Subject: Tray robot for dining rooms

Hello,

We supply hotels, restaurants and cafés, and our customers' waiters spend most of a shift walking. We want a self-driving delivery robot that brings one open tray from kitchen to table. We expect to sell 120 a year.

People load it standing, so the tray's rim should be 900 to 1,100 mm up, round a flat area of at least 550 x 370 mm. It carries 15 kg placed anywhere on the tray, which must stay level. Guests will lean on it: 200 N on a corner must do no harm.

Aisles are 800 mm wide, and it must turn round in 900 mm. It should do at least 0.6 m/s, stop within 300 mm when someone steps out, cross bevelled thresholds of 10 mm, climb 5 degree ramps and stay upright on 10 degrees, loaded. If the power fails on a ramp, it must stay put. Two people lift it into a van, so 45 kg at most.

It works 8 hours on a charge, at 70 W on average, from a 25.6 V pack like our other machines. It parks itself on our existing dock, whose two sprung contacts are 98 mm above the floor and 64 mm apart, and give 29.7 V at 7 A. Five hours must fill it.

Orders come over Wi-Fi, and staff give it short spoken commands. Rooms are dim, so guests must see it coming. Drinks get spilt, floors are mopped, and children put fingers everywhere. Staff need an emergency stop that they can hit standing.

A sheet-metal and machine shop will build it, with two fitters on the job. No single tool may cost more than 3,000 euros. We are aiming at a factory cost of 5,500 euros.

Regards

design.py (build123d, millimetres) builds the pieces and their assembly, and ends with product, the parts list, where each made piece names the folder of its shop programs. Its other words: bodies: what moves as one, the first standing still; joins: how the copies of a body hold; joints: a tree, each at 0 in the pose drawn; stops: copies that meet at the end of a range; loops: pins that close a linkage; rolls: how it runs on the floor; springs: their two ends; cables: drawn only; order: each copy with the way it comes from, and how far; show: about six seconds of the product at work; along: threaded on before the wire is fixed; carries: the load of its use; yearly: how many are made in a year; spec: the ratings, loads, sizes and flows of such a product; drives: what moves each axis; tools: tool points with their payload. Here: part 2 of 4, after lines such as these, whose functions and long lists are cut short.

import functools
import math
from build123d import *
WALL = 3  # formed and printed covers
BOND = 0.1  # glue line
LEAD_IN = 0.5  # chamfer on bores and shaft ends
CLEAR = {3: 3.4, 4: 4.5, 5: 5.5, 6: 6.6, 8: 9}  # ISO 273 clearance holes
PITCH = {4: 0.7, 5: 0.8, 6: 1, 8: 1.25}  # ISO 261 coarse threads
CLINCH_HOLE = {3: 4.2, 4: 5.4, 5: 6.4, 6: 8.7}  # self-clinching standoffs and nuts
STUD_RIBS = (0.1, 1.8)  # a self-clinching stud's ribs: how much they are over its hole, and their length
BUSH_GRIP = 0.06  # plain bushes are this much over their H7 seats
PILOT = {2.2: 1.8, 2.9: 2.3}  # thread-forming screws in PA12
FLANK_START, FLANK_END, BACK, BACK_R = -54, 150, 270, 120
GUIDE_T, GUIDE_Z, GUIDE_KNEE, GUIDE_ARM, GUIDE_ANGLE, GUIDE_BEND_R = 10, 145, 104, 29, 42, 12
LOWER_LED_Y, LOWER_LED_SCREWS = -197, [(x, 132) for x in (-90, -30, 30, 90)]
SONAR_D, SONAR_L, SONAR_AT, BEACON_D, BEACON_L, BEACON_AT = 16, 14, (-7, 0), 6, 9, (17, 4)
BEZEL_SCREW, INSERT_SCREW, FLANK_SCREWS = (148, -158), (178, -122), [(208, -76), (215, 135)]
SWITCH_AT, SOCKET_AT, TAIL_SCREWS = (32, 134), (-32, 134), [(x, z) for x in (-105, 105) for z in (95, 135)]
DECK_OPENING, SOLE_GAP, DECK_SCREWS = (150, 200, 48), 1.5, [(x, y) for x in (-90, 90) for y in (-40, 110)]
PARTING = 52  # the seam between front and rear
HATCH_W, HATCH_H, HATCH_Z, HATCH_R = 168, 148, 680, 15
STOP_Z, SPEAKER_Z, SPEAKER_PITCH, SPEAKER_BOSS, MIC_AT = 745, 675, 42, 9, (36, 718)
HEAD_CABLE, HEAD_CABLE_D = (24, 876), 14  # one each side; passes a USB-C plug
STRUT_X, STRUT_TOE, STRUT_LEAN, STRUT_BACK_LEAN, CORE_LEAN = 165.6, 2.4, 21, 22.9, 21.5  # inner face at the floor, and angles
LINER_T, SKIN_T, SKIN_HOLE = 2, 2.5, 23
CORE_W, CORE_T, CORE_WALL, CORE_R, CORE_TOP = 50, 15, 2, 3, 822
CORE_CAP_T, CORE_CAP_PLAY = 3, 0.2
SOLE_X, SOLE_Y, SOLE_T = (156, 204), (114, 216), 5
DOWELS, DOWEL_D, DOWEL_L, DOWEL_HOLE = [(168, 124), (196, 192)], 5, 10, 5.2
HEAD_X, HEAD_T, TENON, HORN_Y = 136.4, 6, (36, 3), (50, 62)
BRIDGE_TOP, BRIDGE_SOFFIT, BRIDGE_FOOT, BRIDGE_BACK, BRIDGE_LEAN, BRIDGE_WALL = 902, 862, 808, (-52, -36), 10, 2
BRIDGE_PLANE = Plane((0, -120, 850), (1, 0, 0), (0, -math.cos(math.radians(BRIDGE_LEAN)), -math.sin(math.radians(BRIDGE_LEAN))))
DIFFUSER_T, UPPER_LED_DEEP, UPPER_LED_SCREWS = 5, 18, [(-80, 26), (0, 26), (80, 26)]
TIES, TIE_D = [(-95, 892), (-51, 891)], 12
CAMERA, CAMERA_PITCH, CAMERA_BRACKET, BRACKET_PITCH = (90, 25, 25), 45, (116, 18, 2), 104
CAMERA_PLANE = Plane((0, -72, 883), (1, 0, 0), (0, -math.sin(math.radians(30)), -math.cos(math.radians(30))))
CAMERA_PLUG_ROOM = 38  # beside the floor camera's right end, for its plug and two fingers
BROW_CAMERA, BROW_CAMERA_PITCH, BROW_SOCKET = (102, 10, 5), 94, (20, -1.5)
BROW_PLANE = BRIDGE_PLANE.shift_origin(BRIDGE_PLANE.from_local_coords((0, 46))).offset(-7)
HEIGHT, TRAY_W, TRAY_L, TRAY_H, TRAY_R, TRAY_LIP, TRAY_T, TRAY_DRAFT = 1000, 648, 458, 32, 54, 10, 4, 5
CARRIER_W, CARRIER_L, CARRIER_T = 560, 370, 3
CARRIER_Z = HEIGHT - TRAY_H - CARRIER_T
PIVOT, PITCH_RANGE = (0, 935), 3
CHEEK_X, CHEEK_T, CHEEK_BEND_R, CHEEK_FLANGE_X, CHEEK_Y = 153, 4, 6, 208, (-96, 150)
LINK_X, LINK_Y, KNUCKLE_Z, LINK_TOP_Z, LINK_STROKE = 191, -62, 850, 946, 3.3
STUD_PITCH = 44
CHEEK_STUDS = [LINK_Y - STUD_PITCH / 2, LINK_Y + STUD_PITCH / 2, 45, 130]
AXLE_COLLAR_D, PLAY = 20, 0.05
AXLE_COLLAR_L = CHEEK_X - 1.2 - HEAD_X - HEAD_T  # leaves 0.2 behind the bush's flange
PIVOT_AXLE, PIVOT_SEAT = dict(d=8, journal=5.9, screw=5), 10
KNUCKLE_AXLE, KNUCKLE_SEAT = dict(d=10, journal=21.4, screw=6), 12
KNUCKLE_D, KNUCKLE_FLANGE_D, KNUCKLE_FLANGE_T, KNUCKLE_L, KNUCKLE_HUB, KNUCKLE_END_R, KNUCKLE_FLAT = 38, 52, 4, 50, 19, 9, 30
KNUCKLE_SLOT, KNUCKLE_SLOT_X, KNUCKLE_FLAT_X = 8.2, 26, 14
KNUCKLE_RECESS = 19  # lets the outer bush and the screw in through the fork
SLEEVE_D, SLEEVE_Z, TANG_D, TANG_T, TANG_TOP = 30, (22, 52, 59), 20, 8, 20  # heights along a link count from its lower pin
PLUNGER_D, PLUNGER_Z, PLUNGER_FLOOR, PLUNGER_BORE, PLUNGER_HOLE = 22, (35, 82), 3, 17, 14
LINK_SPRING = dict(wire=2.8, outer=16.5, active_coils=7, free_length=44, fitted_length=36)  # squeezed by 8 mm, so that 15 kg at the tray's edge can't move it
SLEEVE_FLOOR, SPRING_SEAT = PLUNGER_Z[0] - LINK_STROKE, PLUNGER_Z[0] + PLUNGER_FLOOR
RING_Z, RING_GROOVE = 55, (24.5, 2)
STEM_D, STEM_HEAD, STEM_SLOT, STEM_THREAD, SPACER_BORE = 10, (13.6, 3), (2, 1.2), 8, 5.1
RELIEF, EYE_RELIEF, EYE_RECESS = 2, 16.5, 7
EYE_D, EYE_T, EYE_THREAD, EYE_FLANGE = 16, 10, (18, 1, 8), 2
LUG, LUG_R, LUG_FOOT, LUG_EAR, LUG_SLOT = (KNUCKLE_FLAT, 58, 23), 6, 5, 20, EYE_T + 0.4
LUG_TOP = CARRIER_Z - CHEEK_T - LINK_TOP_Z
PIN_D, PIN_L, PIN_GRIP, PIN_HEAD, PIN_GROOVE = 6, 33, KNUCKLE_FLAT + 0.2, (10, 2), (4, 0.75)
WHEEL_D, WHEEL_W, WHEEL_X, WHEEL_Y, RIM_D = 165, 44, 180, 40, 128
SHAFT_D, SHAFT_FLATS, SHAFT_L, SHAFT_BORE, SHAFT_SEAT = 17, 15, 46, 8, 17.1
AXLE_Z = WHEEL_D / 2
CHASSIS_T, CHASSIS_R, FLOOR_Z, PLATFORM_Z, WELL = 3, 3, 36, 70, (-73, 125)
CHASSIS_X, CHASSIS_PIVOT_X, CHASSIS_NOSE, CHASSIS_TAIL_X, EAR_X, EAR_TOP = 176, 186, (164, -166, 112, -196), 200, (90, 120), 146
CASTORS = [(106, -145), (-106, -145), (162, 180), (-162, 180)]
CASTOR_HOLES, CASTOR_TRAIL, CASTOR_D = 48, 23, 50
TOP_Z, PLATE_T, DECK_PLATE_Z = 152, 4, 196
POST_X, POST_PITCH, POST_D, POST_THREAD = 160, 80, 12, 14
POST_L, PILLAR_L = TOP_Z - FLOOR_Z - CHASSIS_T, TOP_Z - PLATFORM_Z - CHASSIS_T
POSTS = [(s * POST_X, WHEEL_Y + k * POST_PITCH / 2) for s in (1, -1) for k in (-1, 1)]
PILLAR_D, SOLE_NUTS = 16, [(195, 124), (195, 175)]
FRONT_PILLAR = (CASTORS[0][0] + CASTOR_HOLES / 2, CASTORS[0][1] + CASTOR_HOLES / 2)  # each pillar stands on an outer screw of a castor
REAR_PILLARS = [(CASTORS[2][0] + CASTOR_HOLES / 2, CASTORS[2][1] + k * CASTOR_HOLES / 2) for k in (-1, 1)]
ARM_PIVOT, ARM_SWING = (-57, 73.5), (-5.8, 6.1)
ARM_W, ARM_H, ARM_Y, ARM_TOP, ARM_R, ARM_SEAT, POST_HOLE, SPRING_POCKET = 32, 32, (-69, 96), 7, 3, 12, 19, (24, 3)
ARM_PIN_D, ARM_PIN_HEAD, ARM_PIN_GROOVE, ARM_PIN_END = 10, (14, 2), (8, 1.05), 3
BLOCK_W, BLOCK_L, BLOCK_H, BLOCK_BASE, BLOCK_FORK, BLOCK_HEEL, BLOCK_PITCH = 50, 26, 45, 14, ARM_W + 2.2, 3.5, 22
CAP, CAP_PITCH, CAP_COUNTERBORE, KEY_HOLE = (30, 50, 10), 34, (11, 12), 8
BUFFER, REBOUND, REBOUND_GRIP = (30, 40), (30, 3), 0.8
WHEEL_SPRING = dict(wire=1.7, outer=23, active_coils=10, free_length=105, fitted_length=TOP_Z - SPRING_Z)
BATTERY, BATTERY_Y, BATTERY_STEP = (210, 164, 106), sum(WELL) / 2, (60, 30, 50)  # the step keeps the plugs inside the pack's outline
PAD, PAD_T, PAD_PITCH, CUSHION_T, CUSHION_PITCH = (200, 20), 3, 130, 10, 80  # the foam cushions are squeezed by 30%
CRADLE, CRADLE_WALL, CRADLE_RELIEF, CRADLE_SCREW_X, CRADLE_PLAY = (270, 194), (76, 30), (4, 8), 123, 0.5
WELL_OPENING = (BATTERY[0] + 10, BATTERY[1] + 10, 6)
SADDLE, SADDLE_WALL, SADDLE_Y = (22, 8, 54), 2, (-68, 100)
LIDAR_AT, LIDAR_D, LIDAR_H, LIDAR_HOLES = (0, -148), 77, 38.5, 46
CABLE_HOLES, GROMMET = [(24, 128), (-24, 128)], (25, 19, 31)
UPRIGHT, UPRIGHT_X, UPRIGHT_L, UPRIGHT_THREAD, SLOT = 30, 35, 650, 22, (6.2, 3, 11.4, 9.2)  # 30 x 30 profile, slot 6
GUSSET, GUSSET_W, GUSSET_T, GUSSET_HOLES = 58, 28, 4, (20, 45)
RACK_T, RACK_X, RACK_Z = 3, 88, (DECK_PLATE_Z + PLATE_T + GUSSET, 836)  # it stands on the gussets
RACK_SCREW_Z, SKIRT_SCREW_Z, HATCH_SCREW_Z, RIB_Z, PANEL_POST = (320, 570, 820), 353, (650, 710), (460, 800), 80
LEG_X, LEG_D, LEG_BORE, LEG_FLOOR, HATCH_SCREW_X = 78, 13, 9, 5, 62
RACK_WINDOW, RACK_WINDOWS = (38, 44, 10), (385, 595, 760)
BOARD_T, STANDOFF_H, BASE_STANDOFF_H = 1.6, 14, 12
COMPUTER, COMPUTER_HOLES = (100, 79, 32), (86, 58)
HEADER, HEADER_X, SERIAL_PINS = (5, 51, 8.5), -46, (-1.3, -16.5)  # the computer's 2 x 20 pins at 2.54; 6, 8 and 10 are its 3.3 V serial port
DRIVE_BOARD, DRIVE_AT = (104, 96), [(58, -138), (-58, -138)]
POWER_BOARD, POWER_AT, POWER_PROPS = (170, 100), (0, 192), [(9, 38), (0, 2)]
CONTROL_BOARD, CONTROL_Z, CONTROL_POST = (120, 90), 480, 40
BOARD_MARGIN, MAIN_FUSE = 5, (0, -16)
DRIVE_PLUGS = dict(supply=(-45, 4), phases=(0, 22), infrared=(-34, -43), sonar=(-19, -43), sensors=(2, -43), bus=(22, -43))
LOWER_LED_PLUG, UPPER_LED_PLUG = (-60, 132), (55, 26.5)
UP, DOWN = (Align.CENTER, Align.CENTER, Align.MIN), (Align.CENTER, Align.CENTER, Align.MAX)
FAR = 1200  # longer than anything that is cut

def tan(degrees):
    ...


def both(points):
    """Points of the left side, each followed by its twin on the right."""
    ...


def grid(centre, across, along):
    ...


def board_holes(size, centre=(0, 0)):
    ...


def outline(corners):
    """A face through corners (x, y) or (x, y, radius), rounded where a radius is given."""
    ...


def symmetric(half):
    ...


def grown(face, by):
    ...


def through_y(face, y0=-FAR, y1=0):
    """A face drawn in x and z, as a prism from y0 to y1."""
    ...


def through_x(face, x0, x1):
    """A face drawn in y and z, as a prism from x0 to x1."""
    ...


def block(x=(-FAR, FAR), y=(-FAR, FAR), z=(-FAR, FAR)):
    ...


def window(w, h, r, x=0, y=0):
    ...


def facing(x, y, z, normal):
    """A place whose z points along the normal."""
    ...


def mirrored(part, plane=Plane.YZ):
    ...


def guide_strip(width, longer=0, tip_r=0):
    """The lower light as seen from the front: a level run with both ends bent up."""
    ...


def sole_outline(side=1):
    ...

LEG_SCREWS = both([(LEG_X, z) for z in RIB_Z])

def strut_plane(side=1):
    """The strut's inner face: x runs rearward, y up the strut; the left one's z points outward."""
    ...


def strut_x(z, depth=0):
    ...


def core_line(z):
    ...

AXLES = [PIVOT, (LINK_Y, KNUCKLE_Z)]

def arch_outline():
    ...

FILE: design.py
def bridge_body(wall):
    """The bridge between the struts as a solid, wall inside its surface."""
    side = lambda z: (strut_x(z) - 0.5, z)
    face = lambda z: (BRIDGE_PLANE.origin.Y - (z - BRIDGE_PLANE.origin.Z) * tan(BRIDGE_LEAN), z)
    top, low = BRIDGE_TOP + 1, BRIDGE_FOOT - 5
    front = symmetric([(84, BRIDGE_SOFFIT, 20), (114, BRIDGE_FOOT, 6), (*side(BRIDGE_FOOT), 6), side(BRIDGE_TOP)])
    flank = outline([face(low), (face(low)[0] + 11, low), (BRIDGE_BACK[0], BRIDGE_SOFFIT - 6), (BRIDGE_BACK[1], top), (face(top)[0] + 5, top), face(top - 5)])
    return through_y(grown(front, -wall)) & through_x(grown(flank, -wall), -FAR, FAR)


def make_bridge():
    with BuildPart() as bridge:
        add(bridge_body(0))
        add(bridge_body(BRIDGE_WALL), mode=Mode.SUBTRACT)
        with BuildSketch(BRIDGE_PLANE.offset(-1)):  # light box
            add(grown(arch_outline(), 2))
        light_box = extrude(amount=-UPPER_LED_DEEP - 1, mode=Mode.PRIVATE)
        add(light_box & bridge_body(1))
        for x in (BRACKET_PITCH / 2, -BRACKET_PITCH / 2):  # seats for the camera's bracket
            add(block((x - 4, x + 4), (-7, 7), (-30, -CAMERA_BRACKET[2])).moved(CAMERA_PLANE.location) & block(z=(0, BRIDGE_TOP - 1)))
            with Locations(CAMERA_PLANE * Pos(x, 0, -CAMERA_BRACKET[2])):
                Hole(PILOT[2.9] / 2, 10)
        with BuildSketch(CAMERA_PLANE):
            Rectangle(CAMERA_BRACKET[0] + 1, CAMERA[1] + 1)
            Rectangle(CAMERA[0] / 2 + CAMERA_PLUG_ROOM, CAMERA[1] + 1, align=(Align.MAX, Align.CENTER))
        extrude(amount=60, mode=Mode.SUBTRACT)
        wide, high = BROW_CAMERA[0] / 2 + 0.5, BROW_CAMERA[1] / 2 + 0.4  # the brow camera's rebate
        add(block((-wide - 2, wide + 2), (-high - 1.5, FAR), (-BRIDGE_WALL, 6)).moved(BROW_PLANE.location) & bridge_body(1))
        add(block((-wide, wide), (-high, FAR), (0, FAR)).moved(BROW_PLANE.location), mode=Mode.SUBTRACT)
        with Locations(*(BROW_PLANE * Pos(x, y) for x, y in both([(BROW_CAMERA_PITCH / 2, 0)]))):
            Cylinder(3, 7, align=DOWN)
            Hole(PILOT[2.2] / 2, 6)
        with Locations(BROW_PLANE * Pos(*BROW_SOCKET)):
            Box(14, 7, 3 * BRIDGE_WALL, mode=Mode.SUBTRACT)
        for grow, deep in ((0.2, DIFFUSER_T - 0.5), (-0.8, UPPER_LED_DEEP)):
            with BuildSketch(BRIDGE_PLANE):
                add(grown(arch_outline(), grow))
            extrude(amount=-deep, mode=Mode.SUBTRACT)
        with Locations(*(BRIDGE_PLANE * Pos(x, y, -UPPER_LED_DEEP) for x, y in UPPER_LED_SCREWS)):
            Cylinder(3, 6, align=DOWN)
            Hole(PILOT[2.2] / 2, 6)
        with Locations(BRIDGE_PLANE * Pos(*UPPER_LED_PLUG, -UPPER_LED_DEEP)):  # way for the light's plug
            Box(14, 8, 12, mode=Mode.SUBTRACT)
        with Locations(*(facing(0, y, z, (1, 0, 0)) for y, z in TIES)):
            Cylinder(TIE_D / 2 + 0.15, FAR, mode=Mode.SUBTRACT)
        with Locations(*(facing(x, BRIDGE_BACK[0] + 5, z, (0, 1, 0)) for x, z in both([HEAD_CABLE]))):
            Cylinder(HEAD_CABLE_D / 2, 16, mode=Mode.SUBTRACT)
    return bridge.part


# ---------------------------------------------------------------- tray


def tray_basin(wall):
    """The tray's hollow, wall inside its underside."""
    with BuildPart() as basin:
        with BuildSketch():
            RectangleRounded(TRAY_W - 2 * (TRAY_LIP + wall), TRAY_L - 2 * (TRAY_LIP + wall), TRAY_R - TRAY_LIP - wall)
        extrude(amount=wall - TRAY_H, taper=TRAY_DRAFT)
        fillet(basin.edges().group_by(Axis.Z)[0], 8 - wall)
    return basin.part


def make_tray():
    with BuildPart() as tray:
        with BuildSketch():
            RectangleRounded(TRAY_W, TRAY_L, TRAY_R)
        extrude(amount=-TRAY_T)
        add(tray_basin(0))
        add(tray_basin(TRAY_T), mode=Mode.SUBTRACT)
    return tray.part


# ---------------------------------------------------------------- chassis and frame


def folded(line, thickness, radius):
    """The section of a bent sheet that lies to the left of a line of corners."""
    points = [Vector(*p) for p in line]
    lefts = [Vector(a.Y - b.Y, b.X - a.X).normalized() for a, b in zip(points, points[1:])]
    near, far = [], []
    for p, before, after in zip(points, [lefts[0], *lefts], [*lefts, lefts[-1]]):
        turn, q = before.cross(after).Z, p + (before + after) * (thickness / (1 + before.dot(after)))
        inner, outer = (radius, radius + thickness) if abs(turn) > 0.01 else (0, 0)
        near.append((p.X, p.Y, outer if turn > 0 else inner))
        far.append((q.X, q.Y, inner if turn > 0 else outer))
    return outline(near + far[::-1])


def turned(corners):
    """A solid of revolution about z through corners (radius, z), or (radius, z, fillet)."""
    with BuildPart() as part:
        with BuildSketch(Plane.XZ):
            add(outline(corners))
        revolve(axis=Axis.Z)
    return part.part


def tube(outer, inner, z0, z1):
    return turned([(inner / 2, z0), (outer / 2, z0), (outer / 2, z1), (inner / 2, z1)])


def rims(builder, d, along=Axis.X):
    """The two outer edges of a bore."""
    edges = builder.edges().filter_by(GeomType.CIRCLE).filter_by(lambda e: abs(e.radius - d / 2) < 0.01).sort_by(along)
    return [edges[0], edges[-1]]


def fork_gap(width, floor, mouth, lead_in):
    """A slot along y between two heights, chamfered at its mouth."""
    return through_y(symmetric([(width / 2, floor), (width / 2, mouth - math.copysign(lead_in, mouth - floor)), (width / 2 + lead_in, mouth)]), -FAR, FAR)


def pin_profile(d, length, head):
    r, (across, high) = (d - PLAY) / 2, head
    return [(0, length), (r - LEAD_IN, length), (r, length - LEAD_IN), (r, 0), (across / 2, 0), (across / 2, -high), (0, -high)]


def headed_pin(d, length, head, grip, groove):
    with BuildPart() as pin:
        add(turned(pin_profile(d, length, head)))
        add(tube(d + 2, groove[0], grip, grip + groove[1]), mode=Mode.SUBTRACT)
    return pin.part


def holes(points, d):
    """Round holes in the sketch that is being drawn."""
    return [Face(Wire.make_circle(d / 2, Plane((x, y, 0)))) for x, y in points]


PILLARS = both([FRONT_PILLAR, *REAR_PILLARS])
CASTOR_SCREWS = [p for at in CASTORS for p in grid(at, CASTOR_HOLES, CASTOR_HOLES) if p not in PILLARS]
BLOCK_SCREWS = both([(POST_X + k * BLOCK_PITCH / 2, ARM_PIVOT[0]) for k in (1, -1)])
LIDAR_SCREWS = grid(LIDAR_AT, LIDAR_HOLES, LIDAR_HOLES)
CRADLE_SCREWS = grid((0, BATTERY_Y), 2 * CRADLE_SCREW_X, PAD_PITCH)
CLAMP_SCREWS = both([(POST_X, WHEEL_Y + k * CAP_PITCH / 2) for k in (1, -1)])
BASE_STANDOFFS = [p for at in DRIVE_AT for p in board_holes(DRIVE_BOARD, at)] + board_holes(POWER_BOARD, POWER_AT)
BASE_STANDOFFS += [(POWER_AT[0] + x, POWER_AT[1] + y) for x, y in POWER_PROPS]
BUFFERS = both([(POST_X, WHEEL_Y)])
COVER_SCREWS = both([*FLANK_SCREWS, INSERT_SCREW])
UPRIGHTS = both([(UPRIGHT_X, PARTING + UPRIGHT / 2)])
GUSSET_SCREWS = both([(UPRIGHT_X, PARTING - run) for run in GUSSET_HOLES])


CHASSIS_FOLD = [(CHASSIS_NOSE[3], PLATFORM_Z), *((WELL[0] - CHASSIS_T, z) for z in (PLATFORM_Z, FLOOR_Z)),
                *((WELL[1] + CHASSIS_T, z) for z in (FLOOR_Z, PLATFORM_Z)), *((BACK - WALL, z) for z in (PLATFORM_Z, EAR_TOP))]


def make_chassis():
    (front, rear), (nose_x, nose_y, tip_x, tip_y), tail = WELL, CHASSIS_NOSE, BACK - WALL
    half = [(tip_x, tip_y, 10), (nose_x, nose_y, 10), (nose_x, front - 31, 6), (CHASSIS_PIVOT_X, front - 15, 4), (CHASSIS_PIVOT_X, front + BLOCK_L + 1, 4),
            (CHASSIS_X, front + BLOCK_L + 11, 4), (CHASSIS_X, rear + 9, 3), (CHASSIS_TAIL_X, rear + 9, 5), (CHASSIS_TAIL_X, 216, 10), (150, tail - 14, 10),
            (EAR_X[1], tail - 14, 3), (EAR_X[1], tail + 5), (EAR_X[0], tail + 5), (EAR_X[0], tail - 14, 3)]
    with BuildPart() as chassis:
        add(through_x(folded(CHASSIS_FOLD, CHASSIS_T, CHASSIS_R), -FAR, FAR))
        extrude(symmetric(half), FAR, dir=(0, 0, 1), mode=Mode.INTERSECT)
        with BuildSketch():
            add(holes(CASTOR_SCREWS + CRADLE_SCREWS, CLINCH_HOLE[6]) + holes(BASE_STANDOFFS, CLEAR[3]))
            add(holes(POSTS + PILLARS + BLOCK_SCREWS, CLEAR[6]) + holes(both([BEZEL_SCREW]), CLEAR[4]) + holes(CLAMP_SCREWS + LIDAR_SCREWS, KEY_HOLE))
            add(window(*WELL_OPENING, 0, BATTERY_Y))  # the pack's way out
        extrude(amount=FAR, mode=Mode.SUBTRACT)
        with Locations(*(facing(x, tail, z, (0, 1, 0)) for x, z in TAIL_SCREWS)):
            Hole(CLINCH_HOLE[4] / 2, 2 * CHASSIS_T)
    return chassis.part


def make_top_plate():
    """Closed above the boards and the pack, so that nothing falls on them through the scanner's slot."""
    with BuildPart() as plate:
        with BuildSketch():
            add(symmetric([(125, -190, 20), (190, -132, 20), (218, -84, 10), (218, WHEEL_Y - 80, 6), (WHEEL_X - 4, WHEEL_Y - 64, 6), (WHEEL_X - 4, WHEEL_Y + 64, 6),
                           (226, WHEEL_Y + 68, 8), (226, 160, 30), (200, 222, 30), (130, 255, 30)]))
            add(holes(POSTS + PILLARS, CLEAR[6]) + holes(BUFFERS, CLEAR[8]) + holes(COVER_SCREWS, CLEAR[4]), mode=Mode.SUBTRACT)
            add(holes(LIDAR_SCREWS, CLEAR[3]) + holes(CABLE_HOLES, GROMMET[0]), mode=Mode.SUBTRACT)
        extrude(amount=PLATE_T)
    return plate.part


def make_deck_plate():
    with BuildPart() as plate:
        with BuildSketch():
            add(symmetric([(105, -196, 60), (200, -106, 60), (228, 60, 60), (222, 205, 30), (150, 255, 40)]))
            add(holes(POSTS + both(REAR_PILLARS), CLEAR[6]) + holes(both(SOLE_NUTS), CLINCH_HOLE[6]) + holes(UPRIGHTS, CLEAR[8]), mode=Mode.SUBTRACT)
            add(holes(DECK_SCREWS, 4) + holes(GUSSET_SCREWS, CLINCH_HOLE[5]) + holes(CABLE_HOLES, GROMMET[0]), mode=Mode.SUBTRACT)
            add(holes(both(DOWELS), DOWEL_D), mode=Mode.SUBTRACT)
            add(window(LIDAR_D + 20, LIDAR_D, 15, 0, LIDAR_AT[1] + 8), mode=Mode.SUBTRACT)  # room to tilt the lidar out
        extrude(amount=PLATE_T)
    return plate.part


def tapped_end(thread, z, way, deep):
    """Corners of a blind tapped hole, from its mouth to the drill's point."""
    core, floor = (thread - PITCH[thread]) / 2, deep + 3 * PITCH[thread]
    return [(thread / 2, z), (thread / 2, z + way * deep), (core, z + way * deep), (core, z + way * floor), (0, z + way * (floor + core / tan(59)))]


def tapped_bar(d, length, thread):
    """A round bar with a thread in each end."""
    r = d / 2
    return turned([*reversed(tapped_end(thread, 0, 1, POST_THREAD)), (r - LEAD_IN, 0), (r, LEAD_IN), (r, length - LEAD_IN), (r - LEAD_IN, length),
                   *tapped_end(thread, length, -1, POST_THREAD)])


def make_guide_post():
    return tapped_bar(POST_D, POST_L, 6)


def make_pillar():
    return tapped_bar(PILLAR_D, PILLAR_L, 6)


def make_tie():
    return tapped_bar(TIE_D, 2 * HEAD_X, 5)


def make_rebound_ring():
    with BuildPart() as ring:
        with BuildSketch():
            Circle(REBOUND[0] / 2)
            Circle((POST_D - REBOUND_GRIP) / 2, mode=Mode.SUBTRACT)
        extrude(amount=REBOUND[1])
    return ring.part


def make_swing_arm():
    """Its origin lies on the motor's axis, which runs along x. The posts pass through it untouched."""
    front, rear = (y - WHEEL_Y for y in ARM_Y)
    with BuildPart() as arm:
        with BuildSketch(Plane.XY.offset(ARM_TOP)):
            with Locations((0, (front + rear) / 2)):
                RectangleRounded(ARM_W, rear - front, ARM_R)
        extrude(amount=-ARM_H)
        with Locations((0, 0, -SHAFT_FLATS / 2)):
            Box(FAR, SHAFT_SEAT, FAR, align=UP, mode=Mode.SUBTRACT)
        with Locations((0, 0, ARM_TOP)), GridLocations(0, POST_PITCH, 1, 2):
            CounterBoreHole(POST_HOLE / 2, SPRING_POCKET[0] / 2, SPRING_POCKET[1])
        with Locations(*(facing(0, k * CAP_PITCH / 2, ARM_TOP - ARM_H, (0, 0, -1)) for k in (1, -1))):
            CounterBoreHole(CLEAR[6] / 2, CAP_COUNTERBORE[0] / 2, CAP_COUNTERBORE[1])
        with Locations(facing(0, ARM_PIVOT[0] - WHEEL_Y, ARM_PIVOT[1] - AXLE_Z, (1, 0, 0))):
            Hole(ARM_SEAT / 2)
        chamfer(rims(arm, ARM_SEAT), LEAD_IN)
    return arm.part


BLOCK_PIN = (ARM_PIVOT[0] - WELL[0], ARM_PIVOT[1] - FLOOR_Z - CHASSIS_T)


def make_pivot_block():
    """Its origin lies in the corner of the chassis' well, whose front wall sets it square; its heel clears the bend."""
    with BuildPart() as fork:
        with BuildSketch(Plane.YZ):
            add(outline([(BLOCK_HEEL, 0), (BLOCK_L, 0), (BLOCK_L, BLOCK_H), (0, BLOCK_H), (0, BLOCK_HEEL)]))
        extrude(amount=BLOCK_W / 2, both=True)
        add(fork_gap(BLOCK_FORK, BLOCK_BASE, BLOCK_H, 2 * LEAD_IN), mode=Mode.SUBTRACT)
        with Locations((0, BLOCK_PIN[0], 0)), GridLocations(BLOCK_PITCH, 0, 2, 1):
            Hole(6 / 2)
        with Locations(facing(0, *BLOCK_PIN, (1, 0, 0))):
            Hole(ARM_PIN_D / 2)
        chamfer(rims(fork, ARM_PIN_D), LEAD_IN)
    return fork.part


ARM_PIN_GRIP = BLOCK_W + 0.2


def make_arm_pin():
    return headed_pin(ARM_PIN_D, ARM_PIN_GRIP + ARM_PIN_END, ARM_PIN_HEAD, ARM_PIN_GRIP, ARM_PIN_GROOVE)  # DIN 6799, size 8


def make_shaft_clamp():
    """Tapped, so that its screws are reached from below through the chassis."""
    with BuildPart() as clamp:
        Box(*CAP, align=UP)
        with GridLocations(0, CAP_PITCH, 1, 2):
            Hole(6 / 2)
    return clamp.part


def coil(spring):
    with BuildPart() as tube:
        with BuildSketch():
            Circle(spring["outer"] / 2)
            Circle(spring["outer"] / 2 - spring["wire"], mode=Mode.SUBTRACT)
        extrude(amount=spring["fitted_length"])
    return tube.part


def make_wheel_spring():
    return coil(WHEEL_SPRING)


def make_battery_pad():
    with BuildPart() as pad:
        with BuildSketch():
            RectangleRounded(*PAD, 3)
        extrude(amount=PAD_T)
    return pad.part


def make_battery_cushion():
    with BuildPart() as cushion:
        with BuildSketch():
            RectangleRounded(*PAD, 3)
        extrude(amount=CUSHION_T)
    return cushion.part


CRADLE_REACH = [size / 2 + CRADLE_PLAY for size in BATTERY[:2]]  # from the middle to the walls, across and along


def cradle_floor():
    """Its four corners lie under the chassis; reliefs part them from the walls."""
    (wall, _), (wide, deep) = CRADLE_WALL, CRADLE_RELIEF
    with BuildSketch() as floor:
        RectangleRounded(*CRADLE, 6)
        for turn, reach in zip((0, 90, 180, 270), 2 * CRADLE_REACH):
            with Locations(Rot(0, 0, turn) * Pos(reach - CHASSIS_R, 0)):
                Rectangle(FAR, wall + 2 * wide, align=(Align.MIN, Align.CENTER), mode=Mode.SUBTRACT)
                with GridLocations(0, wall + wide, 1, 2):
                    SlotOverall(deep, wide, mode=Mode.SUBTRACT)
        with GridLocations(2 * CRADLE_SCREW_X, PAD_PITCH, 2, 2):
            Circle(CLEAR[6] / 2, mode=Mode.SUBTRACT)
    return floor.sketch


def make_battery_cradle():
    """Drops out below with the pack in it. Its origin is the middle of its floor's upper face."""
    wall, high = CRADLE_WALL
    with BuildPart() as cradle:
        extrude(cradle_floor(), -CHASSIS_T)
        for turn, reach in zip((0, 90), CRADLE_REACH):
            walls = folded([(reach, high), (reach, 0), (-reach, 0), (-reach, high)], CHASSIS_T, CHASSIS_R)
            add(through_y(walls, -wall / 2, wall / 2).rotate(Axis.Z, turn))
    return cradle.part


def upright_section():
    opening, lip, wide, deep = SLOT
    face = UPRIGHT / 2
    groove = symmetric([(opening / 2, face + 1), (opening / 2, face - lip), (wide / 2, face - lip), (wide / 2, face - deep + 2.6), (wide / 2 - 2.6, face - deep)])
    with BuildSketch() as section:
        RectangleRounded(UPRIGHT, UPRIGHT, 2)
        add([groove.rotate(Axis.Z, 90 * k) for k in range(4)], mode=Mode.SUBTRACT)
        Circle(6.8 / 2, mode=Mode.SUBTRACT)
        with GridLocations(UPRIGHT - 9, UPRIGHT - 9, 2, 2):
            RectangleRounded(5, 5, 1, mode=Mode.SUBTRACT)
    return section.sketch


def make_upright():
    with BuildPart() as upright:
        extrude(upright_section(), UPRIGHT_L)
        Cylinder(8 / 2, UPRIGHT_THREAD, align=UP, mode=Mode.SUBTRACT)
    return upright.part


RACK_SCREWS = both([(UPRIGHT_X, z) for z in RACK_SCREW_Z])
SKIRT_SCREWS = both([(LEG_X, SKIRT_SCREW_Z)])
PANEL_SCREWS = both([(HATCH_SCREW_X, z) for z in HATCH_SCREW_Z])
CONTROL_SCREWS, RACK_STANDOFFS = board_holes(CONTROL_BOARD, (0, CONTROL_Z)), grid((0, HATCH_Z), *COMPUTER_HOLES)


def make_rack():
    """The plate in the column: it carries the shells, the computer behind the hatch and the control board behind the rear shell."""
    with BuildPart() as rack:
        with BuildSketch():
            add(window(2 * RACK_X, RACK_Z[1] - RACK_Z[0], 10, 0, sum(RACK_Z) / 2))
            add(holes(RACK_SCREWS, CLEAR[5]) + holes(SKIRT_SCREWS + PANEL_SCREWS + LEG_SCREWS, CLINCH_HOLE[4]), mode=Mode.SUBTRACT)
            add(holes(RACK_STANDOFFS + CONTROL_SCREWS, CLINCH_HOLE[3]) + [window(*RACK_WINDOW, 0, z) for z in RACK_WINDOWS], mode=Mode.SUBTRACT)
        extrude(amount=RACK_T)
    return rack.part


# ---------------------------------------------------------------- strut cores


def core_plane(side=1):
    """On the tube's axis where it stands on its sole; z runs up the tube, x across its width."""
    strut, lean, z = strut_plane(side), math.radians(CORE_LEAN), DECK_PLATE_Z + PLATE_T + SOLE_T
    origin = (side * strut_x(z, LINER_T + BOND + CORE_T / 2), core_line(z)[0], z)
    return Plane(origin, strut.x_dir * math.cos(lean) + strut.y_dir * math.sin(lean), strut.y_dir * math.cos(lean) - strut.x_dir * math.sin(lean))


CORE_L = round((CORE_TOP - core_plane().origin.Z) / core_plane().z_dir.Z)


def core_floor(side):
    """The sole's face, as the tube sees it."""
    plane = core_plane(side)
    return Vector(plane.x_dir.Z, plane.y_dir.Z, plane.z_dir.Z)


def strut_core(side):
    with BuildPart() as core:
        with BuildSketch(Plane.XY.offset(CORE_L)):
            RectangleRounded(CORE_W, CORE_T, CORE_R)
            RectangleRounded(CORE_W - 2 * CORE_WALL, CORE_T - 2 * CORE_WALL, CORE_R - CORE_WALL, mode=Mode.SUBTRACT)
        extrude(amount=-CORE_L - CORE_W)
        split(bisect_by=Plane((0, 0, 0), z_dir=core_floor(side)), keep=Keep.TOP)
    return core.part


def make_strut_core_left():
    return strut_core(1)


def make_strut_core_right():
    return strut_core(-1)


def make_sole_plate():
    with BuildPart() as sole:
        with BuildSketch():
            add(sole_outline())
            add(holes(REAR_PILLARS + SOLE_NUTS, CLEAR[6]) + holes([(core_plane().origin.X, core_plane().origin.Y)], 6), mode=Mode.SUBTRACT)
            add(holes(DOWELS, DOWEL_HOLE), mode=Mode.SUBTRACT)
        extrude(amount=SOLE_T)
    return sole.part


def make_core_cap():
    """Closes the tube's mouth. Its slot sets the head plate upright over the leaning tube, and its face takes a fillet on each side of the plate."""
    plane = core_plane().offset(CORE_L + CORE_CAP_T / 2)
    aside, skew = HEAD_X + HEAD_T / 2 - plane.origin.X, -math.degrees(math.atan(plane.x_dir.X / plane.y_dir.X))
    with BuildPart() as cap:
        with BuildSketch():
            RectangleRounded(CORE_W, CORE_T, CORE_R)
            with Locations((0, round(aside / plane.y_dir.X, 2))):
                Rectangle(TENON[0] + 2 * CORE_CAP_PLAY, HEAD_T + 2 * CORE_CAP_PLAY, rotation=round(skew, 1), mode=Mode.SUBTRACT)
        extrude(amount=CORE_CAP_T)
    return cap.part


def make_head_plate():
    """Its tenon stands in the cap's slot; it carries the tray's pivot, the knuckle and the ties, and its horn stops the tray's backward tilt."""
    at = lambda across, up: tuple(round(v, 2) for v in tuple(core_plane().from_local_coords((across, 0, CORE_L + up)))[1:])
    horn = lambda y: (y, round(PIVOT[1] + (CARRIER_Z - PIVOT[1]) / math.cos(math.radians(PITCH_RANGE)) - y * tan(PITCH_RANGE), 2))
    (wide, deep), seat = TENON, CORE_CAP_T + BOND
    with BuildPart() as plate:
        with BuildSketch():
            add(outline([(*at(-wide / 2, -deep), 2), (*at(wide / 2, -deep), 2), at(wide / 2, seat), at(CORE_W / 2, seat), (PIVOT[0] + 18, PIVOT[1] - 12, 20),
                         (HORN_Y[1], PIVOT[1] + 5, 8), (*horn(HORN_Y[1]), 2), (*horn(HORN_Y[0]), 2), (HORN_Y[0] - 10, PIVOT[1] + 13, 8),
                         (PIVOT[0] - 16, PIVOT[1] + 13, 10), (TIES[0][0] - 16, TIES[0][1] + 8, 10), at(-CORE_W / 2, seat), at(-wide / 2, seat)]))
            add(holes(AXLES[:1], PIVOT_AXLE["screw"]) + holes(AXLES[1:], KNUCKLE_AXLE["screw"]) + holes(TIES, CLEAR[5]), mode=Mode.SUBTRACT)
        extrude(amount=HEAD_T)
    return plate.part


def make_camera_bracket():
    with BuildPart() as bracket:
        with BuildSketch():
            RectangleRounded(*CAMERA_BRACKET[:2], 3)
            add(holes(both([(CAMERA_PITCH / 2, 0), (BRACKET_PITCH / 2, 0)]), CLEAR[3]), mode=Mode.SUBTRACT)
        extrude(amount=CAMERA_BRACKET[2])
    return bracket.part


# ---------------------------------------------------------------- tray carrier and links

STUDS = both([(LINK_X, y) for y in CHEEK_STUDS])
CHEEK_FOLD = [(CHEEK_FLANGE_X, CARRIER_Z), (CHEEK_X, CARRIER_Z), (CHEEK_X, KNUCKLE_Z - 50)]

def make_carrier():
    with BuildPart() as carrier:
        with BuildSketch():
            RectangleRounded(CARRIER_W, CARRIER_L, 30)
            with GridLocations(150, 115, 2, 3):
                RectangleRounded(125, 88, 14, mode=Mode.SUBTRACT)
            with GridLocations(CARRIER_W - 78, 115, 2, 3):
                RectangleRounded(40, 88, 14, mode=Mode.SUBTRACT)
            add(holes(STUDS, 5), mode=Mode.SUBTRACT)
        extrude(amount=CARRIER_T)
    return carrier.part


@functools.cache
def make_cheek_left():
    front, rear = CHEEK_Y
    side = [(front, HEIGHT), (front, 944, 8), (LINK_Y - 8, 922, 12), (LINK_Y - 8, KNUCKLE_Z + 36, 3), (LINK_Y + 27, KNUCKLE_Z + 30, 26), (LINK_Y + 39, 823, 6),
            (100, 831, 22), (136, 900, 40), (rear, 918, 15), (rear, HEIGHT)]
    with BuildPart() as cheek:
        add(through_y(folded(CHEEK_FOLD, CHEEK_T, CHEEK_BEND_R), -FAR, FAR))
        add(through_x(outline(side), 0, FAR), mode=Mode.INTERSECT)
        with Locations(*((LINK_X, y, CARRIER_Z) for y in CHEEK_STUDS)):
            Hole(CLEAR[5] / 2, CHEEK_T)
        with Locations(facing(CHEEK_X + CHEEK_T, *PIVOT, (1, 0, 0))):
            Hole(PIVOT_SEAT / 2, CHEEK_T)
        chamfer(rims(cheek, PIVOT_SEAT)[0], LEAD_IN)
    return cheek.part


def make_cheek_right():
    return mirrored(make_cheek_left())


def axle_profile(d, journal, screw):
    """A hollow axle: its screw clamps its collar on the head plate."""
    r, bore, collar, end = (d - PLAY) / 2, screw / 2 + 0.1, AXLE_COLLAR_D / 2, AXLE_COLLAR_L + journal
    return [(bore, end), (r - 0.3, end), (r, end - 0.3), (r, AXLE_COLLAR_L), (collar, AXLE_COLLAR_L), (collar, LEAD_IN), (collar - LEAD_IN, 0), (bore, 0)]


def make_pivot_axle():
    return turned(axle_profile(**PIVOT_AXLE))


def make_knuckle_axle():
    return turned(axle_profile(**KNUCKLE_AXLE))


def knuckle_outside():
    r, flange = KNUCKLE_D / 2, KNUCKLE_FLANGE_D / 2
    return [(KNUCKLE_RECESS / 2, KNUCKLE_L), (r, KNUCKLE_L, KNUCKLE_END_R), (r, KNUCKLE_FLANGE_T, 1), (flange - 1.5, KNUCKLE_FLANGE_T),
            (flange, KNUCKLE_FLANGE_T - 1.5), (flange, 0)]


def make_knuckle():
    """Swivels about z on its axle; the link's tang is pinned in its fork."""
    seat = KNUCKLE_SEAT / 2
    with BuildPart() as knuckle:
        add(turned([*knuckle_outside(), (seat + LEAD_IN, 0), (seat, LEAD_IN), (seat, KNUCKLE_HUB - LEAD_IN), (seat + LEAD_IN, KNUCKLE_HUB),
                    (KNUCKLE_RECESS / 2, KNUCKLE_HUB)]))
        with Locations((0, 0, KNUCKLE_SLOT_X)):
            Box(KNUCKLE_SLOT, FAR, FAR, align=UP, mode=Mode.SUBTRACT)
        with Locations((0, 0, KNUCKLE_FLAT_X)), GridLocations(KNUCKLE_FLAT + 20, 0, 2, 1):
            Box(20, FAR, FAR, align=UP, mode=Mode.SUBTRACT)
        with Locations(facing(0, 0, LINK_X - CHEEK_X, (1, 0, 0))):
            Hole(PIN_D / 2)
        chamfer(rims(knuckle, PIN_D), LEAD_IN)
    return knuckle.part


def flats(thickness, z0, z1):
    return [block((thickness / 2, FAR), z=(z0, z1)), block((-FAR, -thickness / 2), z=(z0, z1))]


def sleeve_bore():
    bore = PLUNGER_D / 2
    return [(bore + LEAD_IN, SLEEVE_Z[2]), (bore, SLEEVE_Z[2] - LEAD_IN), (bore, SLEEVE_FLOOR)]


def make_link_sleeve():
    """Its origin is its pin."""
    (low, band, high), r, ball = SLEEVE_Z, SLEEVE_D / 2, TANG_D / 2
    with BuildPart() as sleeve:
        add(turned([(0, 0), (ball, 0), (ball, low), (r - 1, low), (r, low + 1), (r, high - 1), (r - 1, high), *sleeve_bore(),
                    *tapped_end(5, SLEEVE_FLOOR, -1, STEM_THREAD + 2)]))
        Sphere(ball)
        add(tube(SLEEVE_D + 2, SLEEVE_D - 1, band - 1, band), mode=Mode.SUBTRACT)
        with Locations((0, 0, RING_Z)):  # the friction ring's groove
            Cylinder(RING_GROOVE[0] / 2, RING_GROOVE[1], mode=Mode.SUBTRACT)
        add(flats(TANG_T, -FAR, TANG_TOP), mode=Mode.SUBTRACT)
        with Locations(facing(0, 0, 0, (1, 0, 0))):
            Hole(PIN_D / 2)
        chamfer(rims(sleeve, PIN_D), LEAD_IN)
    return sleeve.part


def make_link_plunger():
    (low, high), r, bore, (thread, _, long) = PLUNGER_Z, (PLUNGER_D - PLAY) / 2, PLUNGER_BORE / 2, EYE_THREAD
    return turned([(PLUNGER_HOLE / 2, low), (r - 1, low), (r, low + 1), (r, high), (thread / 2, high), (thread / 2, high - long - 2), (bore, high - long - 2),
                   (bore, SPRING_SEAT), (PLUNGER_HOLE / 2, SPRING_SEAT)])


STEM_TIP, STEM_TOP = SLEEVE_FLOOR - STEM_THREAD, SPRING_SEAT + LINK_SPRING["fitted_length"]


def stem_profile():
    head, high = STEM_HEAD
    return [(0, STEM_TIP), (1.9, STEM_TIP), (2.5, STEM_TIP + 0.6), (2.5, SPRING_SEAT), (STEM_D / 2, SPRING_SEAT), (STEM_D / 2, STEM_TOP), (head / 2, STEM_TOP),
            (head / 2, STEM_TOP + high), (0, STEM_TOP + high)]


def make_link_stem():
    """Screwed into the sleeve, down on the spacer. The spring lies between its head and the spacer, and between the plunger's floor and the eye."""
    with BuildPart() as stem:
        add(turned(stem_profile()))
        with Locations((0, 0, STEM_TOP + STEM_HEAD[1])):
            Box(FAR, *STEM_SLOT, align=DOWN, mode=Mode.SUBTRACT)
    return stem.part


def make_link_spacer():
    return tube(STEM_HEAD[0], SPACER_BORE, SLEEVE_FLOOR, SPRING_SEAT)


def make_link_eye():
    (thread, _, long), seat, pin, root = EYE_THREAD, PLUNGER_Z[1], LINK_TOP_Z - KNUCKLE_Z, EYE_RELIEF / 2
    with BuildPart() as eye:
        add(turned([(0, seat - long), (root, seat - long), (thread / 2, seat - long + thread / 2 - root), (thread / 2, seat - RELIEF), (root, seat - RELIEF),
                    (root, seat), (PLUNGER_D / 2, seat), (PLUNGER_D / 2, seat + EYE_FLANGE), (EYE_D / 2, seat + EYE_FLANGE), (EYE_D / 2, pin), (0, pin)]))
        with Locations((0, 0, pin)):
            Sphere(EYE_D / 2)
        with Locations((0, 0, seat - long)):  # room for the stem's head
            Cylinder(PLUNGER_HOLE / 2, EYE_RECESS, align=UP, mode=Mode.SUBTRACT)
        add(flats(EYE_T, seat + EYE_FLANGE, FAR), mode=Mode.SUBTRACT)
        with Locations(facing(0, 0, pin, (1, 0, 0))):
            Hole(PIN_D / 2)
        chamfer(rims(eye, PIN_D), LEAD_IN)
    return eye.part


def make_link_spring():
    return coil(LINK_SPRING)


def make_link_lug():
    """Its origin is its pin, which runs along x."""
    with BuildPart() as lug:
        with BuildSketch(Plane.XY.offset(LUG_TOP)):
            RectangleRounded(*LUG[:2], LUG_R)
            with GridLocations(0, STUD_PITCH, 1, 2):
                Circle(CLEAR[5] / 2, mode=Mode.SUBTRACT)
        extrude(amount=-LUG_FOOT)
        with Locations((0, 0, LUG_TOP - LUG_FOOT)):
            Box(LUG[0], LUG_EAR, LUG[2] - LUG_FOOT, align=DOWN)
        add(fork_gap(LUG_SLOT, LUG_TOP - LUG_FOOT, LUG_TOP - LUG[2], LEAD_IN), mode=Mode.SUBTRACT)
        with Locations(facing(0, 0, 0, (1, 0, 0))):
            Hole(PIN_D / 2)
        chamfer(rims(lug, PIN_D), LEAD_IN)
    return lug.part


def make_link_pin():
    return headed_pin(PIN_D, PIN_L, PIN_HEAD, PIN_GRIP, PIN_GROOVE)  # DIN 6799, size 4


# ---------------------------------------------------------------- circuit boards


def bare_board(size, *pegs):
    with BuildPart() as board:
        with BuildSketch():
            RectangleRounded(*size, 3)
            add([*holes(board_holes(size), 3.2), *pegs], mode=Mode.SUBTRACT)
        extrude(amount=BOARD_T)
    return board.part


def make_drive_board():
    return bare_board(DRIVE_BOARD, *holes(both([(10.9, DRIVE_PLUGS["phases"][1] - 2.3)]), 3))  # pegs of the Mega-Fit socket


def make_power_board():
    return bare_board(POWER_BOARD, *holes(POWER_PROPS, 3.2), *holes([MAIN_FUSE], 2.4))  # the last takes the fuse holder's peg


def make_control_board():
    return bare_board(CONTROL_BOARD)


def make_lower_light_board():
    with BuildPart() as board:
        with BuildSketch():
            add(guide_strip(GUIDE_T + 4, 1))
            add(window(2 * GUIDE_KNEE - 10, 16, 3, 0, LOWER_LED_SCREWS[0][1] + 2))
            add(holes(LOWER_LED_SCREWS, 3.2), mode=Mode.SUBTRACT)
        extrude(amount=BOARD_T)
    return board.part


def make_upper_light_board():
    with BuildPart() as board:
        with BuildSketch():
            add(grown(arch_outline(), -1.2))
            with Locations((0, FAR / 2 - 16)):
                Rectangle(FAR, FAR, mode=Mode.INTERSECT)
            add(holes(UPPER_LED_SCREWS, 2.4), mode=Mode.SUBTRACT)
        extrude(amount=BOARD_T)
    return board.part


# ---------------------------------------------------------------- bought parts


SCREW_HEADS = {"ISO4762": {3: (5.5, 3), 4: (7, 4), 5: (8.5, 5), 6: (10, 6), 8: (13, 8)},
               "ISO7380": {3: (5.7, 1.65), 4: (7.6, 2.2), 5: (9.5, 2.75), 6: (10.5, 3.3), 8: (14, 4.4)}, "TAPPING": {2.2: (4.2, 1.8), 2.9: (5.5, 2.4)}}


@functools.cache
def make_screw(kind="ISO4762", d=4, length=10):
    head, high = SCREW_HEADS[kind][d]
    flat, domed = [(head / 2, 0.9 * high), (head / 2 - 0.1 * high, high)], [(head / 2, 0.2 * high), (0.42 * head, 0.6 * high), (0.27 * head, high)]
    crown = flat if kind == "ISO4762" else domed
    with BuildPart() as screw:
        add(turned([(0, -length), (0.38 * d, -length), (d / 2, 0.12 * d - length), (d / 2, 0), (head / 2, 0), *crown, (0, high)]))
        with BuildSketch(Plane.XY.offset(high)):
            RegularPolygon((0.4 if kind == "ISO4762" else 0.3) * d, 6, major_radius=False)
        extrude(amount=-0.55 * high, mode=Mode.SUBTRACT)
    return screw.part


def hexagon(flats, z0, z1, bore):
    with BuildPart() as part:
        with BuildSketch(Plane.XY.offset(z0)):
            RegularPolygon(flats / 2, 6, major_radius=False)
            Circle(bore / 2, mode=Mode.SUBTRACT)
        extrude(amount=z1 - z0)
    return part.part


def make_lock_nut():
    with BuildPart() as nut:
        add(hexagon(8, 0, 4.7, 5))
        add(tube(7.2, 5, 4.7, 6.2))
    return nut.part


def make_clinch_nut(d=4):
    body, high = {3: (6.3, 1.5), 4: (7.9, 2), 5: (8.7, 2), 6: (11, 4)}[d]
    return turned([(d / 2, -0.9), (CLINCH_HOLE[d] / 2, -0.9), (CLINCH_HOLE[d] / 2, 0), (body / 2, 0), (body / 2, high), (d / 2, high)])


def make_stud(d=5, length=20):
    ribs, long = (d + STUD_RIBS[0]) / 2, STUD_RIBS[1]
    return turned([(0, 0), (ribs, 0), (ribs, long), (d / 2, long), (d / 2, length - 0.12 * d), (0.38 * d, length), (0, length)])


def make_hexagon_post(d=6, flats=10, length=40, stud=10):
    with BuildPart() as post:
        add(hexagon(flats, 0, length, d))
        Cylinder(d / 2, length - 2.5 * d, align=UP)
        Cylinder(d / 2, stud, align=DOWN)
    return post.part


def make_base_standoff(d=3, flats=5.5):
    with BuildPart() as standoff:
        Cylinder(0.59 * flats, BASE_STANDOFF_H, align=UP)
        chamfer(standoff.edges().filter_by(GeomType.CIRCLE), 0.08 * flats)
        with BuildSketch():
            RegularPolygon(flats / 2, 6, major_radius=False, rotation=30)
        extrude(amount=BASE_STANDOFF_H, mode=Mode.INTERSECT)
        Hole(d / 2)
    return standoff.part


def make_flanged_bush(bore=10, outer=12, length=9, flange=18):
    r = (outer + BUSH_GRIP) / 2
    return turned([(bore / 2, 1 - length), (r - 0.4, 1 - length), (r, 1.7 - length), (r, 0), (flange / 2, 0), (flange / 2, 1), (bore / 2, 1)])


def make_e_clip(groove=4, outside=9, thickness=0.7):
    with BuildPart() as clip:
        with BuildSketch():
            Circle(outside / 2)
            Circle(groove / 2, mode=Mode.SUBTRACT)
            Polygon((0, -0.42 * groove), (outside, -0.75 * groove), (outside, 0.75 * groove), (0, 0.42 * groove), align=None, mode=Mode.SUBTRACT)
        extrude(amount=thickness)
    return clip.part


def make_dowel():
    r = DOWEL_D / 2
    return turned([(0, 0), (r - LEAD_IN, 0), (r, LEAD_IN), (r, DOWEL_L - LEAD_IN), (r - LEAD_IN, DOWEL_L), (0, DOWEL_L)])


def make_friction_ring():
    with BuildPart() as ring:
        Torus(PLUNGER_D / 2 + 0.75, 0.75)
    return ring.part


def make_grommet():
    hole, bore, rim = GROMMET
    return turned([(bore / 2, -3), (hole / 2 - 1, -3), (hole / 2 + 1, 0), (hole / 2, 0), (hole / 2, PLATE_T), (rim / 2, PLATE_T), (rim / 2, PLATE_T + 2, 1),
                   (bore / 2, PLATE_T + 2)])


def make_gusset():
    """Its legs run along -y and z from its corner."""
    with BuildPart() as gusset:
        add(through_x(outline([(0, 0), (0, GUSSET), (-GUSSET_T, GUSSET), (-GUSSET, GUSSET_T), (-GUSSET, 0)]), -GUSSET_W / 2, GUSSET_W / 2))
        add(block((3 - GUSSET_W / 2, GUSSET_W / 2 - 3), (-FAR, -GUSSET_T), (GUSSET_T, FAR)), mode=Mode.SUBTRACT)
        with Locations(*(place for run in GUSSET_HOLES for place in (facing(0, 0, run, (0, 1, 0)), facing(0, -run, 0, (0, 0, -1))))):
            Hole(CLEAR[5] / 2, GUSSET_T)
    return gusset.part


def make_edge_strip():
    with BuildPart() as strip:
        extrude(window(*RACK_WINDOW), -RACK_T)
        extrude(grown(window(*RACK_WINDOW), 3), 1.2)
        extrude(grown(window(*RACK_WINDOW), -1.2), RACK_T, both=True, mode=Mode.SUBTRACT)
    return strip.part


def make_wire_saddle():
    """It hangs from its foot at z = 0."""
    wide, long, high = SADDLE
    with BuildPart() as saddle:
        add(through_y(window(wide, high, 4, 0, -high / 2), -long / 2, long / 2))
        add(through_y(window(wide - 2 * SADDLE_WALL, high - 2 * SADDLE_WALL, 2, 0, -high / 2), -long, long), mode=Mode.SUBTRACT)
        Box(wide, wide, SADDLE_WALL, align=DOWN)
    return saddle.part


def make_ring_terminal():
    """DIN 46234, 4 - 2.5; its barrel points along y."""
    with BuildPart() as terminal:
        with BuildSketch():
            Circle(4)
            Rectangle(4, 12, align=(Align.CENTER, Align.MIN))
            Circle(4.3 / 2, mode=Mode.SUBTRACT)
        extrude(amount=0.8)
        with Locations(facing(0, 7, 2, (0, 1, 0))):
            Cylinder(1.9, 5, align=UP)
    return terminal.part


def make_bump_stop():
    return turned([(0, -BUFFER[1]), (BUFFER[0] / 2, -BUFFER[1], 2), (BUFFER[0] / 2, 0), (4, 0), (4, -10), (0, -10)])


def make_slot_nut():
    with BuildPart() as nut:
        add(through_x(symmetric([(2.95, 0.9), (2.95, 0), (5.3, 0), (5.3, -3.2), (3.5, -5)]), -6, 11))
        Hole(5 / 2)
    return nut.part


# Hub motor, 6.5 inch: z runs outward along its axis from the wheel's inner face
BEARING, BEARING_Z, AIR_GAP_D = (SHAFT_D, 35, 10), (1, WHEEL_W - 13), 108  # two 6003 bearings


def make_hub_stator():
    with BuildPart() as stator:
        add(turned([(SHAFT_BORE / 2, -SHAFT_L), (SHAFT_D / 2 - 1, -SHAFT_L), (SHAFT_D / 2, 1 - SHAFT_L), (SHAFT_D / 2, 11), (11, 11), (11, 18), (33, 18), (33, 12),
                    (40, 12), (40, 30), (33, 30), (33, 24), (11, 24), (11, BEARING_Z[1]), (SHAFT_D / 2, BEARING_Z[1]), (SHAFT_D / 2, WHEEL_W - 3),
                    (0, WHEEL_W - 3), (0, 15), (SHAFT_BORE / 2, 15)]))
        with BuildSketch(Plane.XY.offset(12)):  # 27 wound teeth
            with PolarLocations(AIR_GAP_D / 2 - 8, 27):
                Rectangle(14.5, 5)
        extrude(amount=18)
        with PolarLocations(AIR_GAP_D / 2 - 9, 27), Locations((0, 0, 21)):
            Box(11, 8.8, 28)
        add([block(y=(s * SHAFT_FLATS / 2, s * 20)[::s], z=(-FAR, -4)) for s in (1, -1)], mode=Mode.SUBTRACT)
    return stator.part


def make_hub_rotor():
    seat, rim = BEARING[1] / 2, RIM_D / 2
    return turned([(11, 0), (rim, 0), (rim, WHEEL_W), (rim - 4, WHEEL_W), (rim - 4, WHEEL_W - 5), (rim - 7, WHEEL_W - 5), (rim - 7, 4), (seat + 4, 4),
                   (seat + 4, 11), (seat, 11), (seat, 1), (11, 1)])


def make_hub_magnets():
    return tube(RIM_D - 14, AIR_GAP_D, 11, 31)


def make_hub_cover():
    seat, rim = BEARING[1] / 2, RIM_D / 2 - 4
    return turned([(0, WHEEL_W - 2), (seat - 3, WHEEL_W - 2), (seat - 3, WHEEL_W - 3), (seat, WHEEL_W - 3), (seat, BEARING_Z[1]), (seat + 4, BEARING_Z[1]),
                   (seat + 4, WHEEL_W - 5), (rim, WHEEL_W - 5), (rim, WHEEL_W - 1), (rim - 10, WHEEL_W - 1), (rim - 12, WHEEL_W), (0, WHEEL_W)])


def make_tyre():
    return turned([(RIM_D / 2, 0), (WHEEL_D / 2, 0, 10), (WHEEL_D / 2, WHEEL_W, 10), (RIM_D / 2, WHEEL_W)])


def make_bearing_inner():
    return tube(22.8, BEARING[0], 0, BEARING[2])


def make_bearing_outer():
    return tube(BEARING[1], 22.9, 0, BEARING[2])


# Swivel castor: the plate's top is z = 0, the wheel trails at -x
CASTOR_AXLE = Location((-CASTOR_TRAIL, 0, CASTOR_D / 2 - PLATFORM_Z), (90, 0, 0))


def make_castor_plate():
    with BuildPart() as plate:
        with BuildSketch():
            RectangleRounded(60, 60, 5)
            with GridLocations(CASTOR_HOLES, CASTOR_HOLES, 2, 2):
                Circle(3.1, mode=Mode.SUBTRACT)
        extrude(amount=-2)
        add(turned([(0, -2), (14.4, -2), (18.4, -5.6), (4, -5.6), (4, -12.2), (5.8, -12.2), (3.6, -14), (0, -14)]))  # ball race and king pin
    return plate.part


def make_castor_fork():
    with BuildPart() as fork:
        with BuildSketch(Plane.YZ):
            with Locations((0, -10 - PLATFORM_Z)):
                RectangleRounded(29, 2 * PLATFORM_Z, 5)
                RectangleRounded(25, 2 * PLATFORM_Z - 4, 3, mode=Mode.SUBTRACT)
        extrude(amount=2 * CASTOR_D, both=True)
        with BuildSketch(Plane.XZ):
            add(outline([(20, -10), (-20, -10), (-CASTOR_TRAIL - 10, -53, 7), (-CASTOR_TRAIL + 4, -53, 6), (20, -18)]))
        extrude(amount=CASTOR_D, both=True, mode=Mode.INTERSECT)
        with Locations((0, 0, -10)):
            Cone(20, 18.4, 4.3, align=UP)
            Hole(4.1)
        with Locations(CASTOR_AXLE):
            Cylinder(3, 36)
    return fork.part


def make_castor_wheel():
    r = CASTOR_D / 2
    with BuildPart() as wheel:
        add(turned([(3.1, -12.3), (7.4, -12.3), (7.4, -5), (16.5, -5), (16.5, -10), (r, -10, 3), (r, 10, 3), (16.5, 10), (16.5, 5), (7.4, 5), (7.4, 12.3),
                    (3.1, 12.3)]).moved(CASTOR_AXLE))
    return wheel.part


def make_battery():
    with BuildPart() as pack:
        Box(*BATTERY, align=UP)
        fillet(pack.edges(), 4)
        with Locations((0, BATTERY[1] / 2, BATTERY[2])):  # the XT60 socket and the gauge's CAN socket face up in this step
            Box(*BATTERY_STEP, align=(Align.CENTER, Align.MAX, Align.MAX), mode=Mode.SUBTRACT)
    return pack.part


def make_lidar():
    with BuildPart() as lidar:
        with BuildSketch():
            RectangleRounded(LIDAR_D, LIDAR_D, 22)
        extrude(amount=18)
        add(turned([(0, 18), (LIDAR_D / 2 - 1, 18), (LIDAR_D / 2 - 3, LIDAR_H, 4), (0, LIDAR_H)]))
        with GridLocations(LIDAR_HOLES, LIDAR_HOLES, 2, 2):
            Cylinder(3 / 2, 6, align=UP, mode=Mode.SUBTRACT)
    return lidar.part


def make_computer():
    with BuildPart() as computer:
        with BuildSketch():
            RectangleRounded(*COMPUTER[:2], 3)
            add(holes(grid((0, 0), *COMPUTER_HOLES), 3.2), mode=Mode.SUBTRACT)
        extrude(amount=BOARD_T)
        with Locations((0, 8, BOARD_T)):  # module, heat sink and fan
            Box(68, 46, COMPUTER[2] - BOARD_T, align=UP)
        with Locations((0, 8, COMPUTER[2])):
            Hole(19, 8)
            Cylinder(8, 8, align=DOWN)
        with Locations((0, -30, BOARD_T)), GridLocations(18, 0, 4, 1):  # supply, USB and network sockets
            Box(15, 18, 15, align=UP)
        with Locations((HEADER_X, 0, BOARD_T)):
            Box(*HEADER, align=UP)
    return computer.part


def make_depth_camera():
    with BuildPart() as camera:
        with BuildSketch():
            RectangleRounded(*CAMERA[:2], 10)
        extrude(amount=CAMERA[2])
        with GridLocations(CAMERA_PITCH, 0, 2, 1):
            Cylinder(3 / 2, 5, align=UP, mode=Mode.SUBTRACT)
        with Locations((0, 0, CAMERA[2])), GridLocations(25, 0, 3, 1):
            Hole(5, 1)
    return camera.part


def make_brow_camera():
    with BuildPart() as camera:
        with BuildSketch():
            RectangleRounded(*BROW_CAMERA[:2], 1)
            add(holes(both([(BROW_CAMERA_PITCH / 2, 0)]), 2.4), mode=Mode.SUBTRACT)
        extrude(amount=BROW_CAMERA[2])
        with Locations((0, 0, BROW_CAMERA[2])), GridLocations(35, 0, 3, 1):
            Hole(2.5, 0.5)
    return camera.part


def make_sonar():
    r = SONAR_D / 2
    return turned([(0, -SONAR_L), (r, -SONAR_L), (r, -1), (r - 1, 0), (r - 2.5, 0), (r - 3, -0.6), (0, -0.6)])


def make_beacon_eye():
    return turned([(0, -BEACON_L), (BEACON_D / 2, -BEACON_L), (BEACON_D / 2, 0, 2.5), (0, 0)])


def make_loudspeaker():
    """The front of its flange is z = 0; it sounds toward +z."""
    with BuildPart() as speaker:
        with BuildSketch():
            RectangleRounded(52, 52, 5)
            add(holes(grid((0, 0), SPEAKER_PITCH, SPEAKER_PITCH), 3.4) + holes([(0, 0)], 44), mode=Mode.SUBTRACT)
        extrude(amount=-1.5)
        add(turned([(0, -32), (20, -32), (20, -18), (14, -18), (23.5, -1), (22, -1), (8, -10), (0, -7)]))
    return speaker.part


def make_stop_body():
    return turned([(0, -13), (11, -13), (11, 0), (14.75, 0), (14.75, 11, 1.2), (9.2, 11), (9.2, 5), (0, 5)])


def make_stop_head():
    return turned([(0, 10), (9, 10), (9, 20), (20, 20, 1.5), (20, 39, 9), (0, 39)])


def make_stop_nut():
    with BuildPart() as nut:
        with Locations((0, 0, -5)):
            Cylinder(29 / 2, 6)
            with PolarLocations(29 / 2, 12):
                Cylinder(1.45, 6, mode=Mode.SUBTRACT)
            Cylinder(22 / 2, 6, mode=Mode.SUBTRACT)
    return nut.part


def make_stop_contacts():
    with BuildPart() as contacts:
        with Locations((0, 0, -13)):
            Box(29.5, 29.5, 6, align=DOWN)
        with Locations((0, 0, -19)), GridLocations(10, 0, 2, 1):
            Box(9.7, 38, 28, align=DOWN)
    return contacts.part


def make_switch_body():
    with BuildPart() as body:
        add(turned([(0, -14), (10, -14), (10, -3.5), (10.6, -2.05), (10, -2.05), (10, 0), (11.5, 0), (11.5, 2, 1), (0, 2)]))
        Sphere(8.5, mode=Mode.SUBTRACT)
        with Locations((0, 0, -14)), GridLocations(0, 7, 1, 2):
            Box(4.8, 0.8, 8, align=DOWN)
    return body.part


def make_switch_rocker():
    with BuildPart() as rocker:
        with Locations(Rot(10, 0, 0)):
            Sphere(8.3)
            with Locations((0, 0, -8.3 / 2)):
                Box(20, 20, 10, align=DOWN, mode=Mode.SUBTRACT)
            for side, align in ((1, Align.MIN), (-1, Align.MAX)):
                with Locations(Location((0, 0, 1.8), (10 * side, 0, 0))):
                    Box(25, 25, 20, align=(Align.CENTER, align, Align.MIN), mode=Mode.SUBTRACT)
    return rocker.part


def make_socket():
    """The panel's back lies on its flange."""
    with BuildPart() as socket:
        add(turned([(0, -7.5), (8, -7.5), (8, -2.5), (9.5, -2.5), (9.5, 0), (8, 0), (8, 11.5), (6.6, 11.5), (6.6, 1), (0, 1)]))
        with Locations((0, 0, -12)), GridLocations(7.6, 0, 2, 1):
            Cylinder(1, 21, align=UP)
    return socket.part


def make_antenna():
    with BuildPart() as antenna:
        Box(22, 60, 1.2, align=UP)
    return antenna.part


# ---------------------------------------------------------------- where the pieces stand

SIDES = (1, -1)  # left, right
ABOVE, BELOW, AHEAD, BEHIND, LEFT, RIGHT = (0, 0, 1), (0, 0, -1), (0, -1, 0), (0, 1, 0), (1, 0, 0), (-1, 0, 0)
FLOOR_TOP, PLATFORM_TOP, TOP_FACE, DECK_FACE = FLOOR_Z + CHASSIS_T, PLATFORM_Z + CHASSIS_T, TOP_Z + PLATE_T, DECK_PLATE_Z + PLATE_T
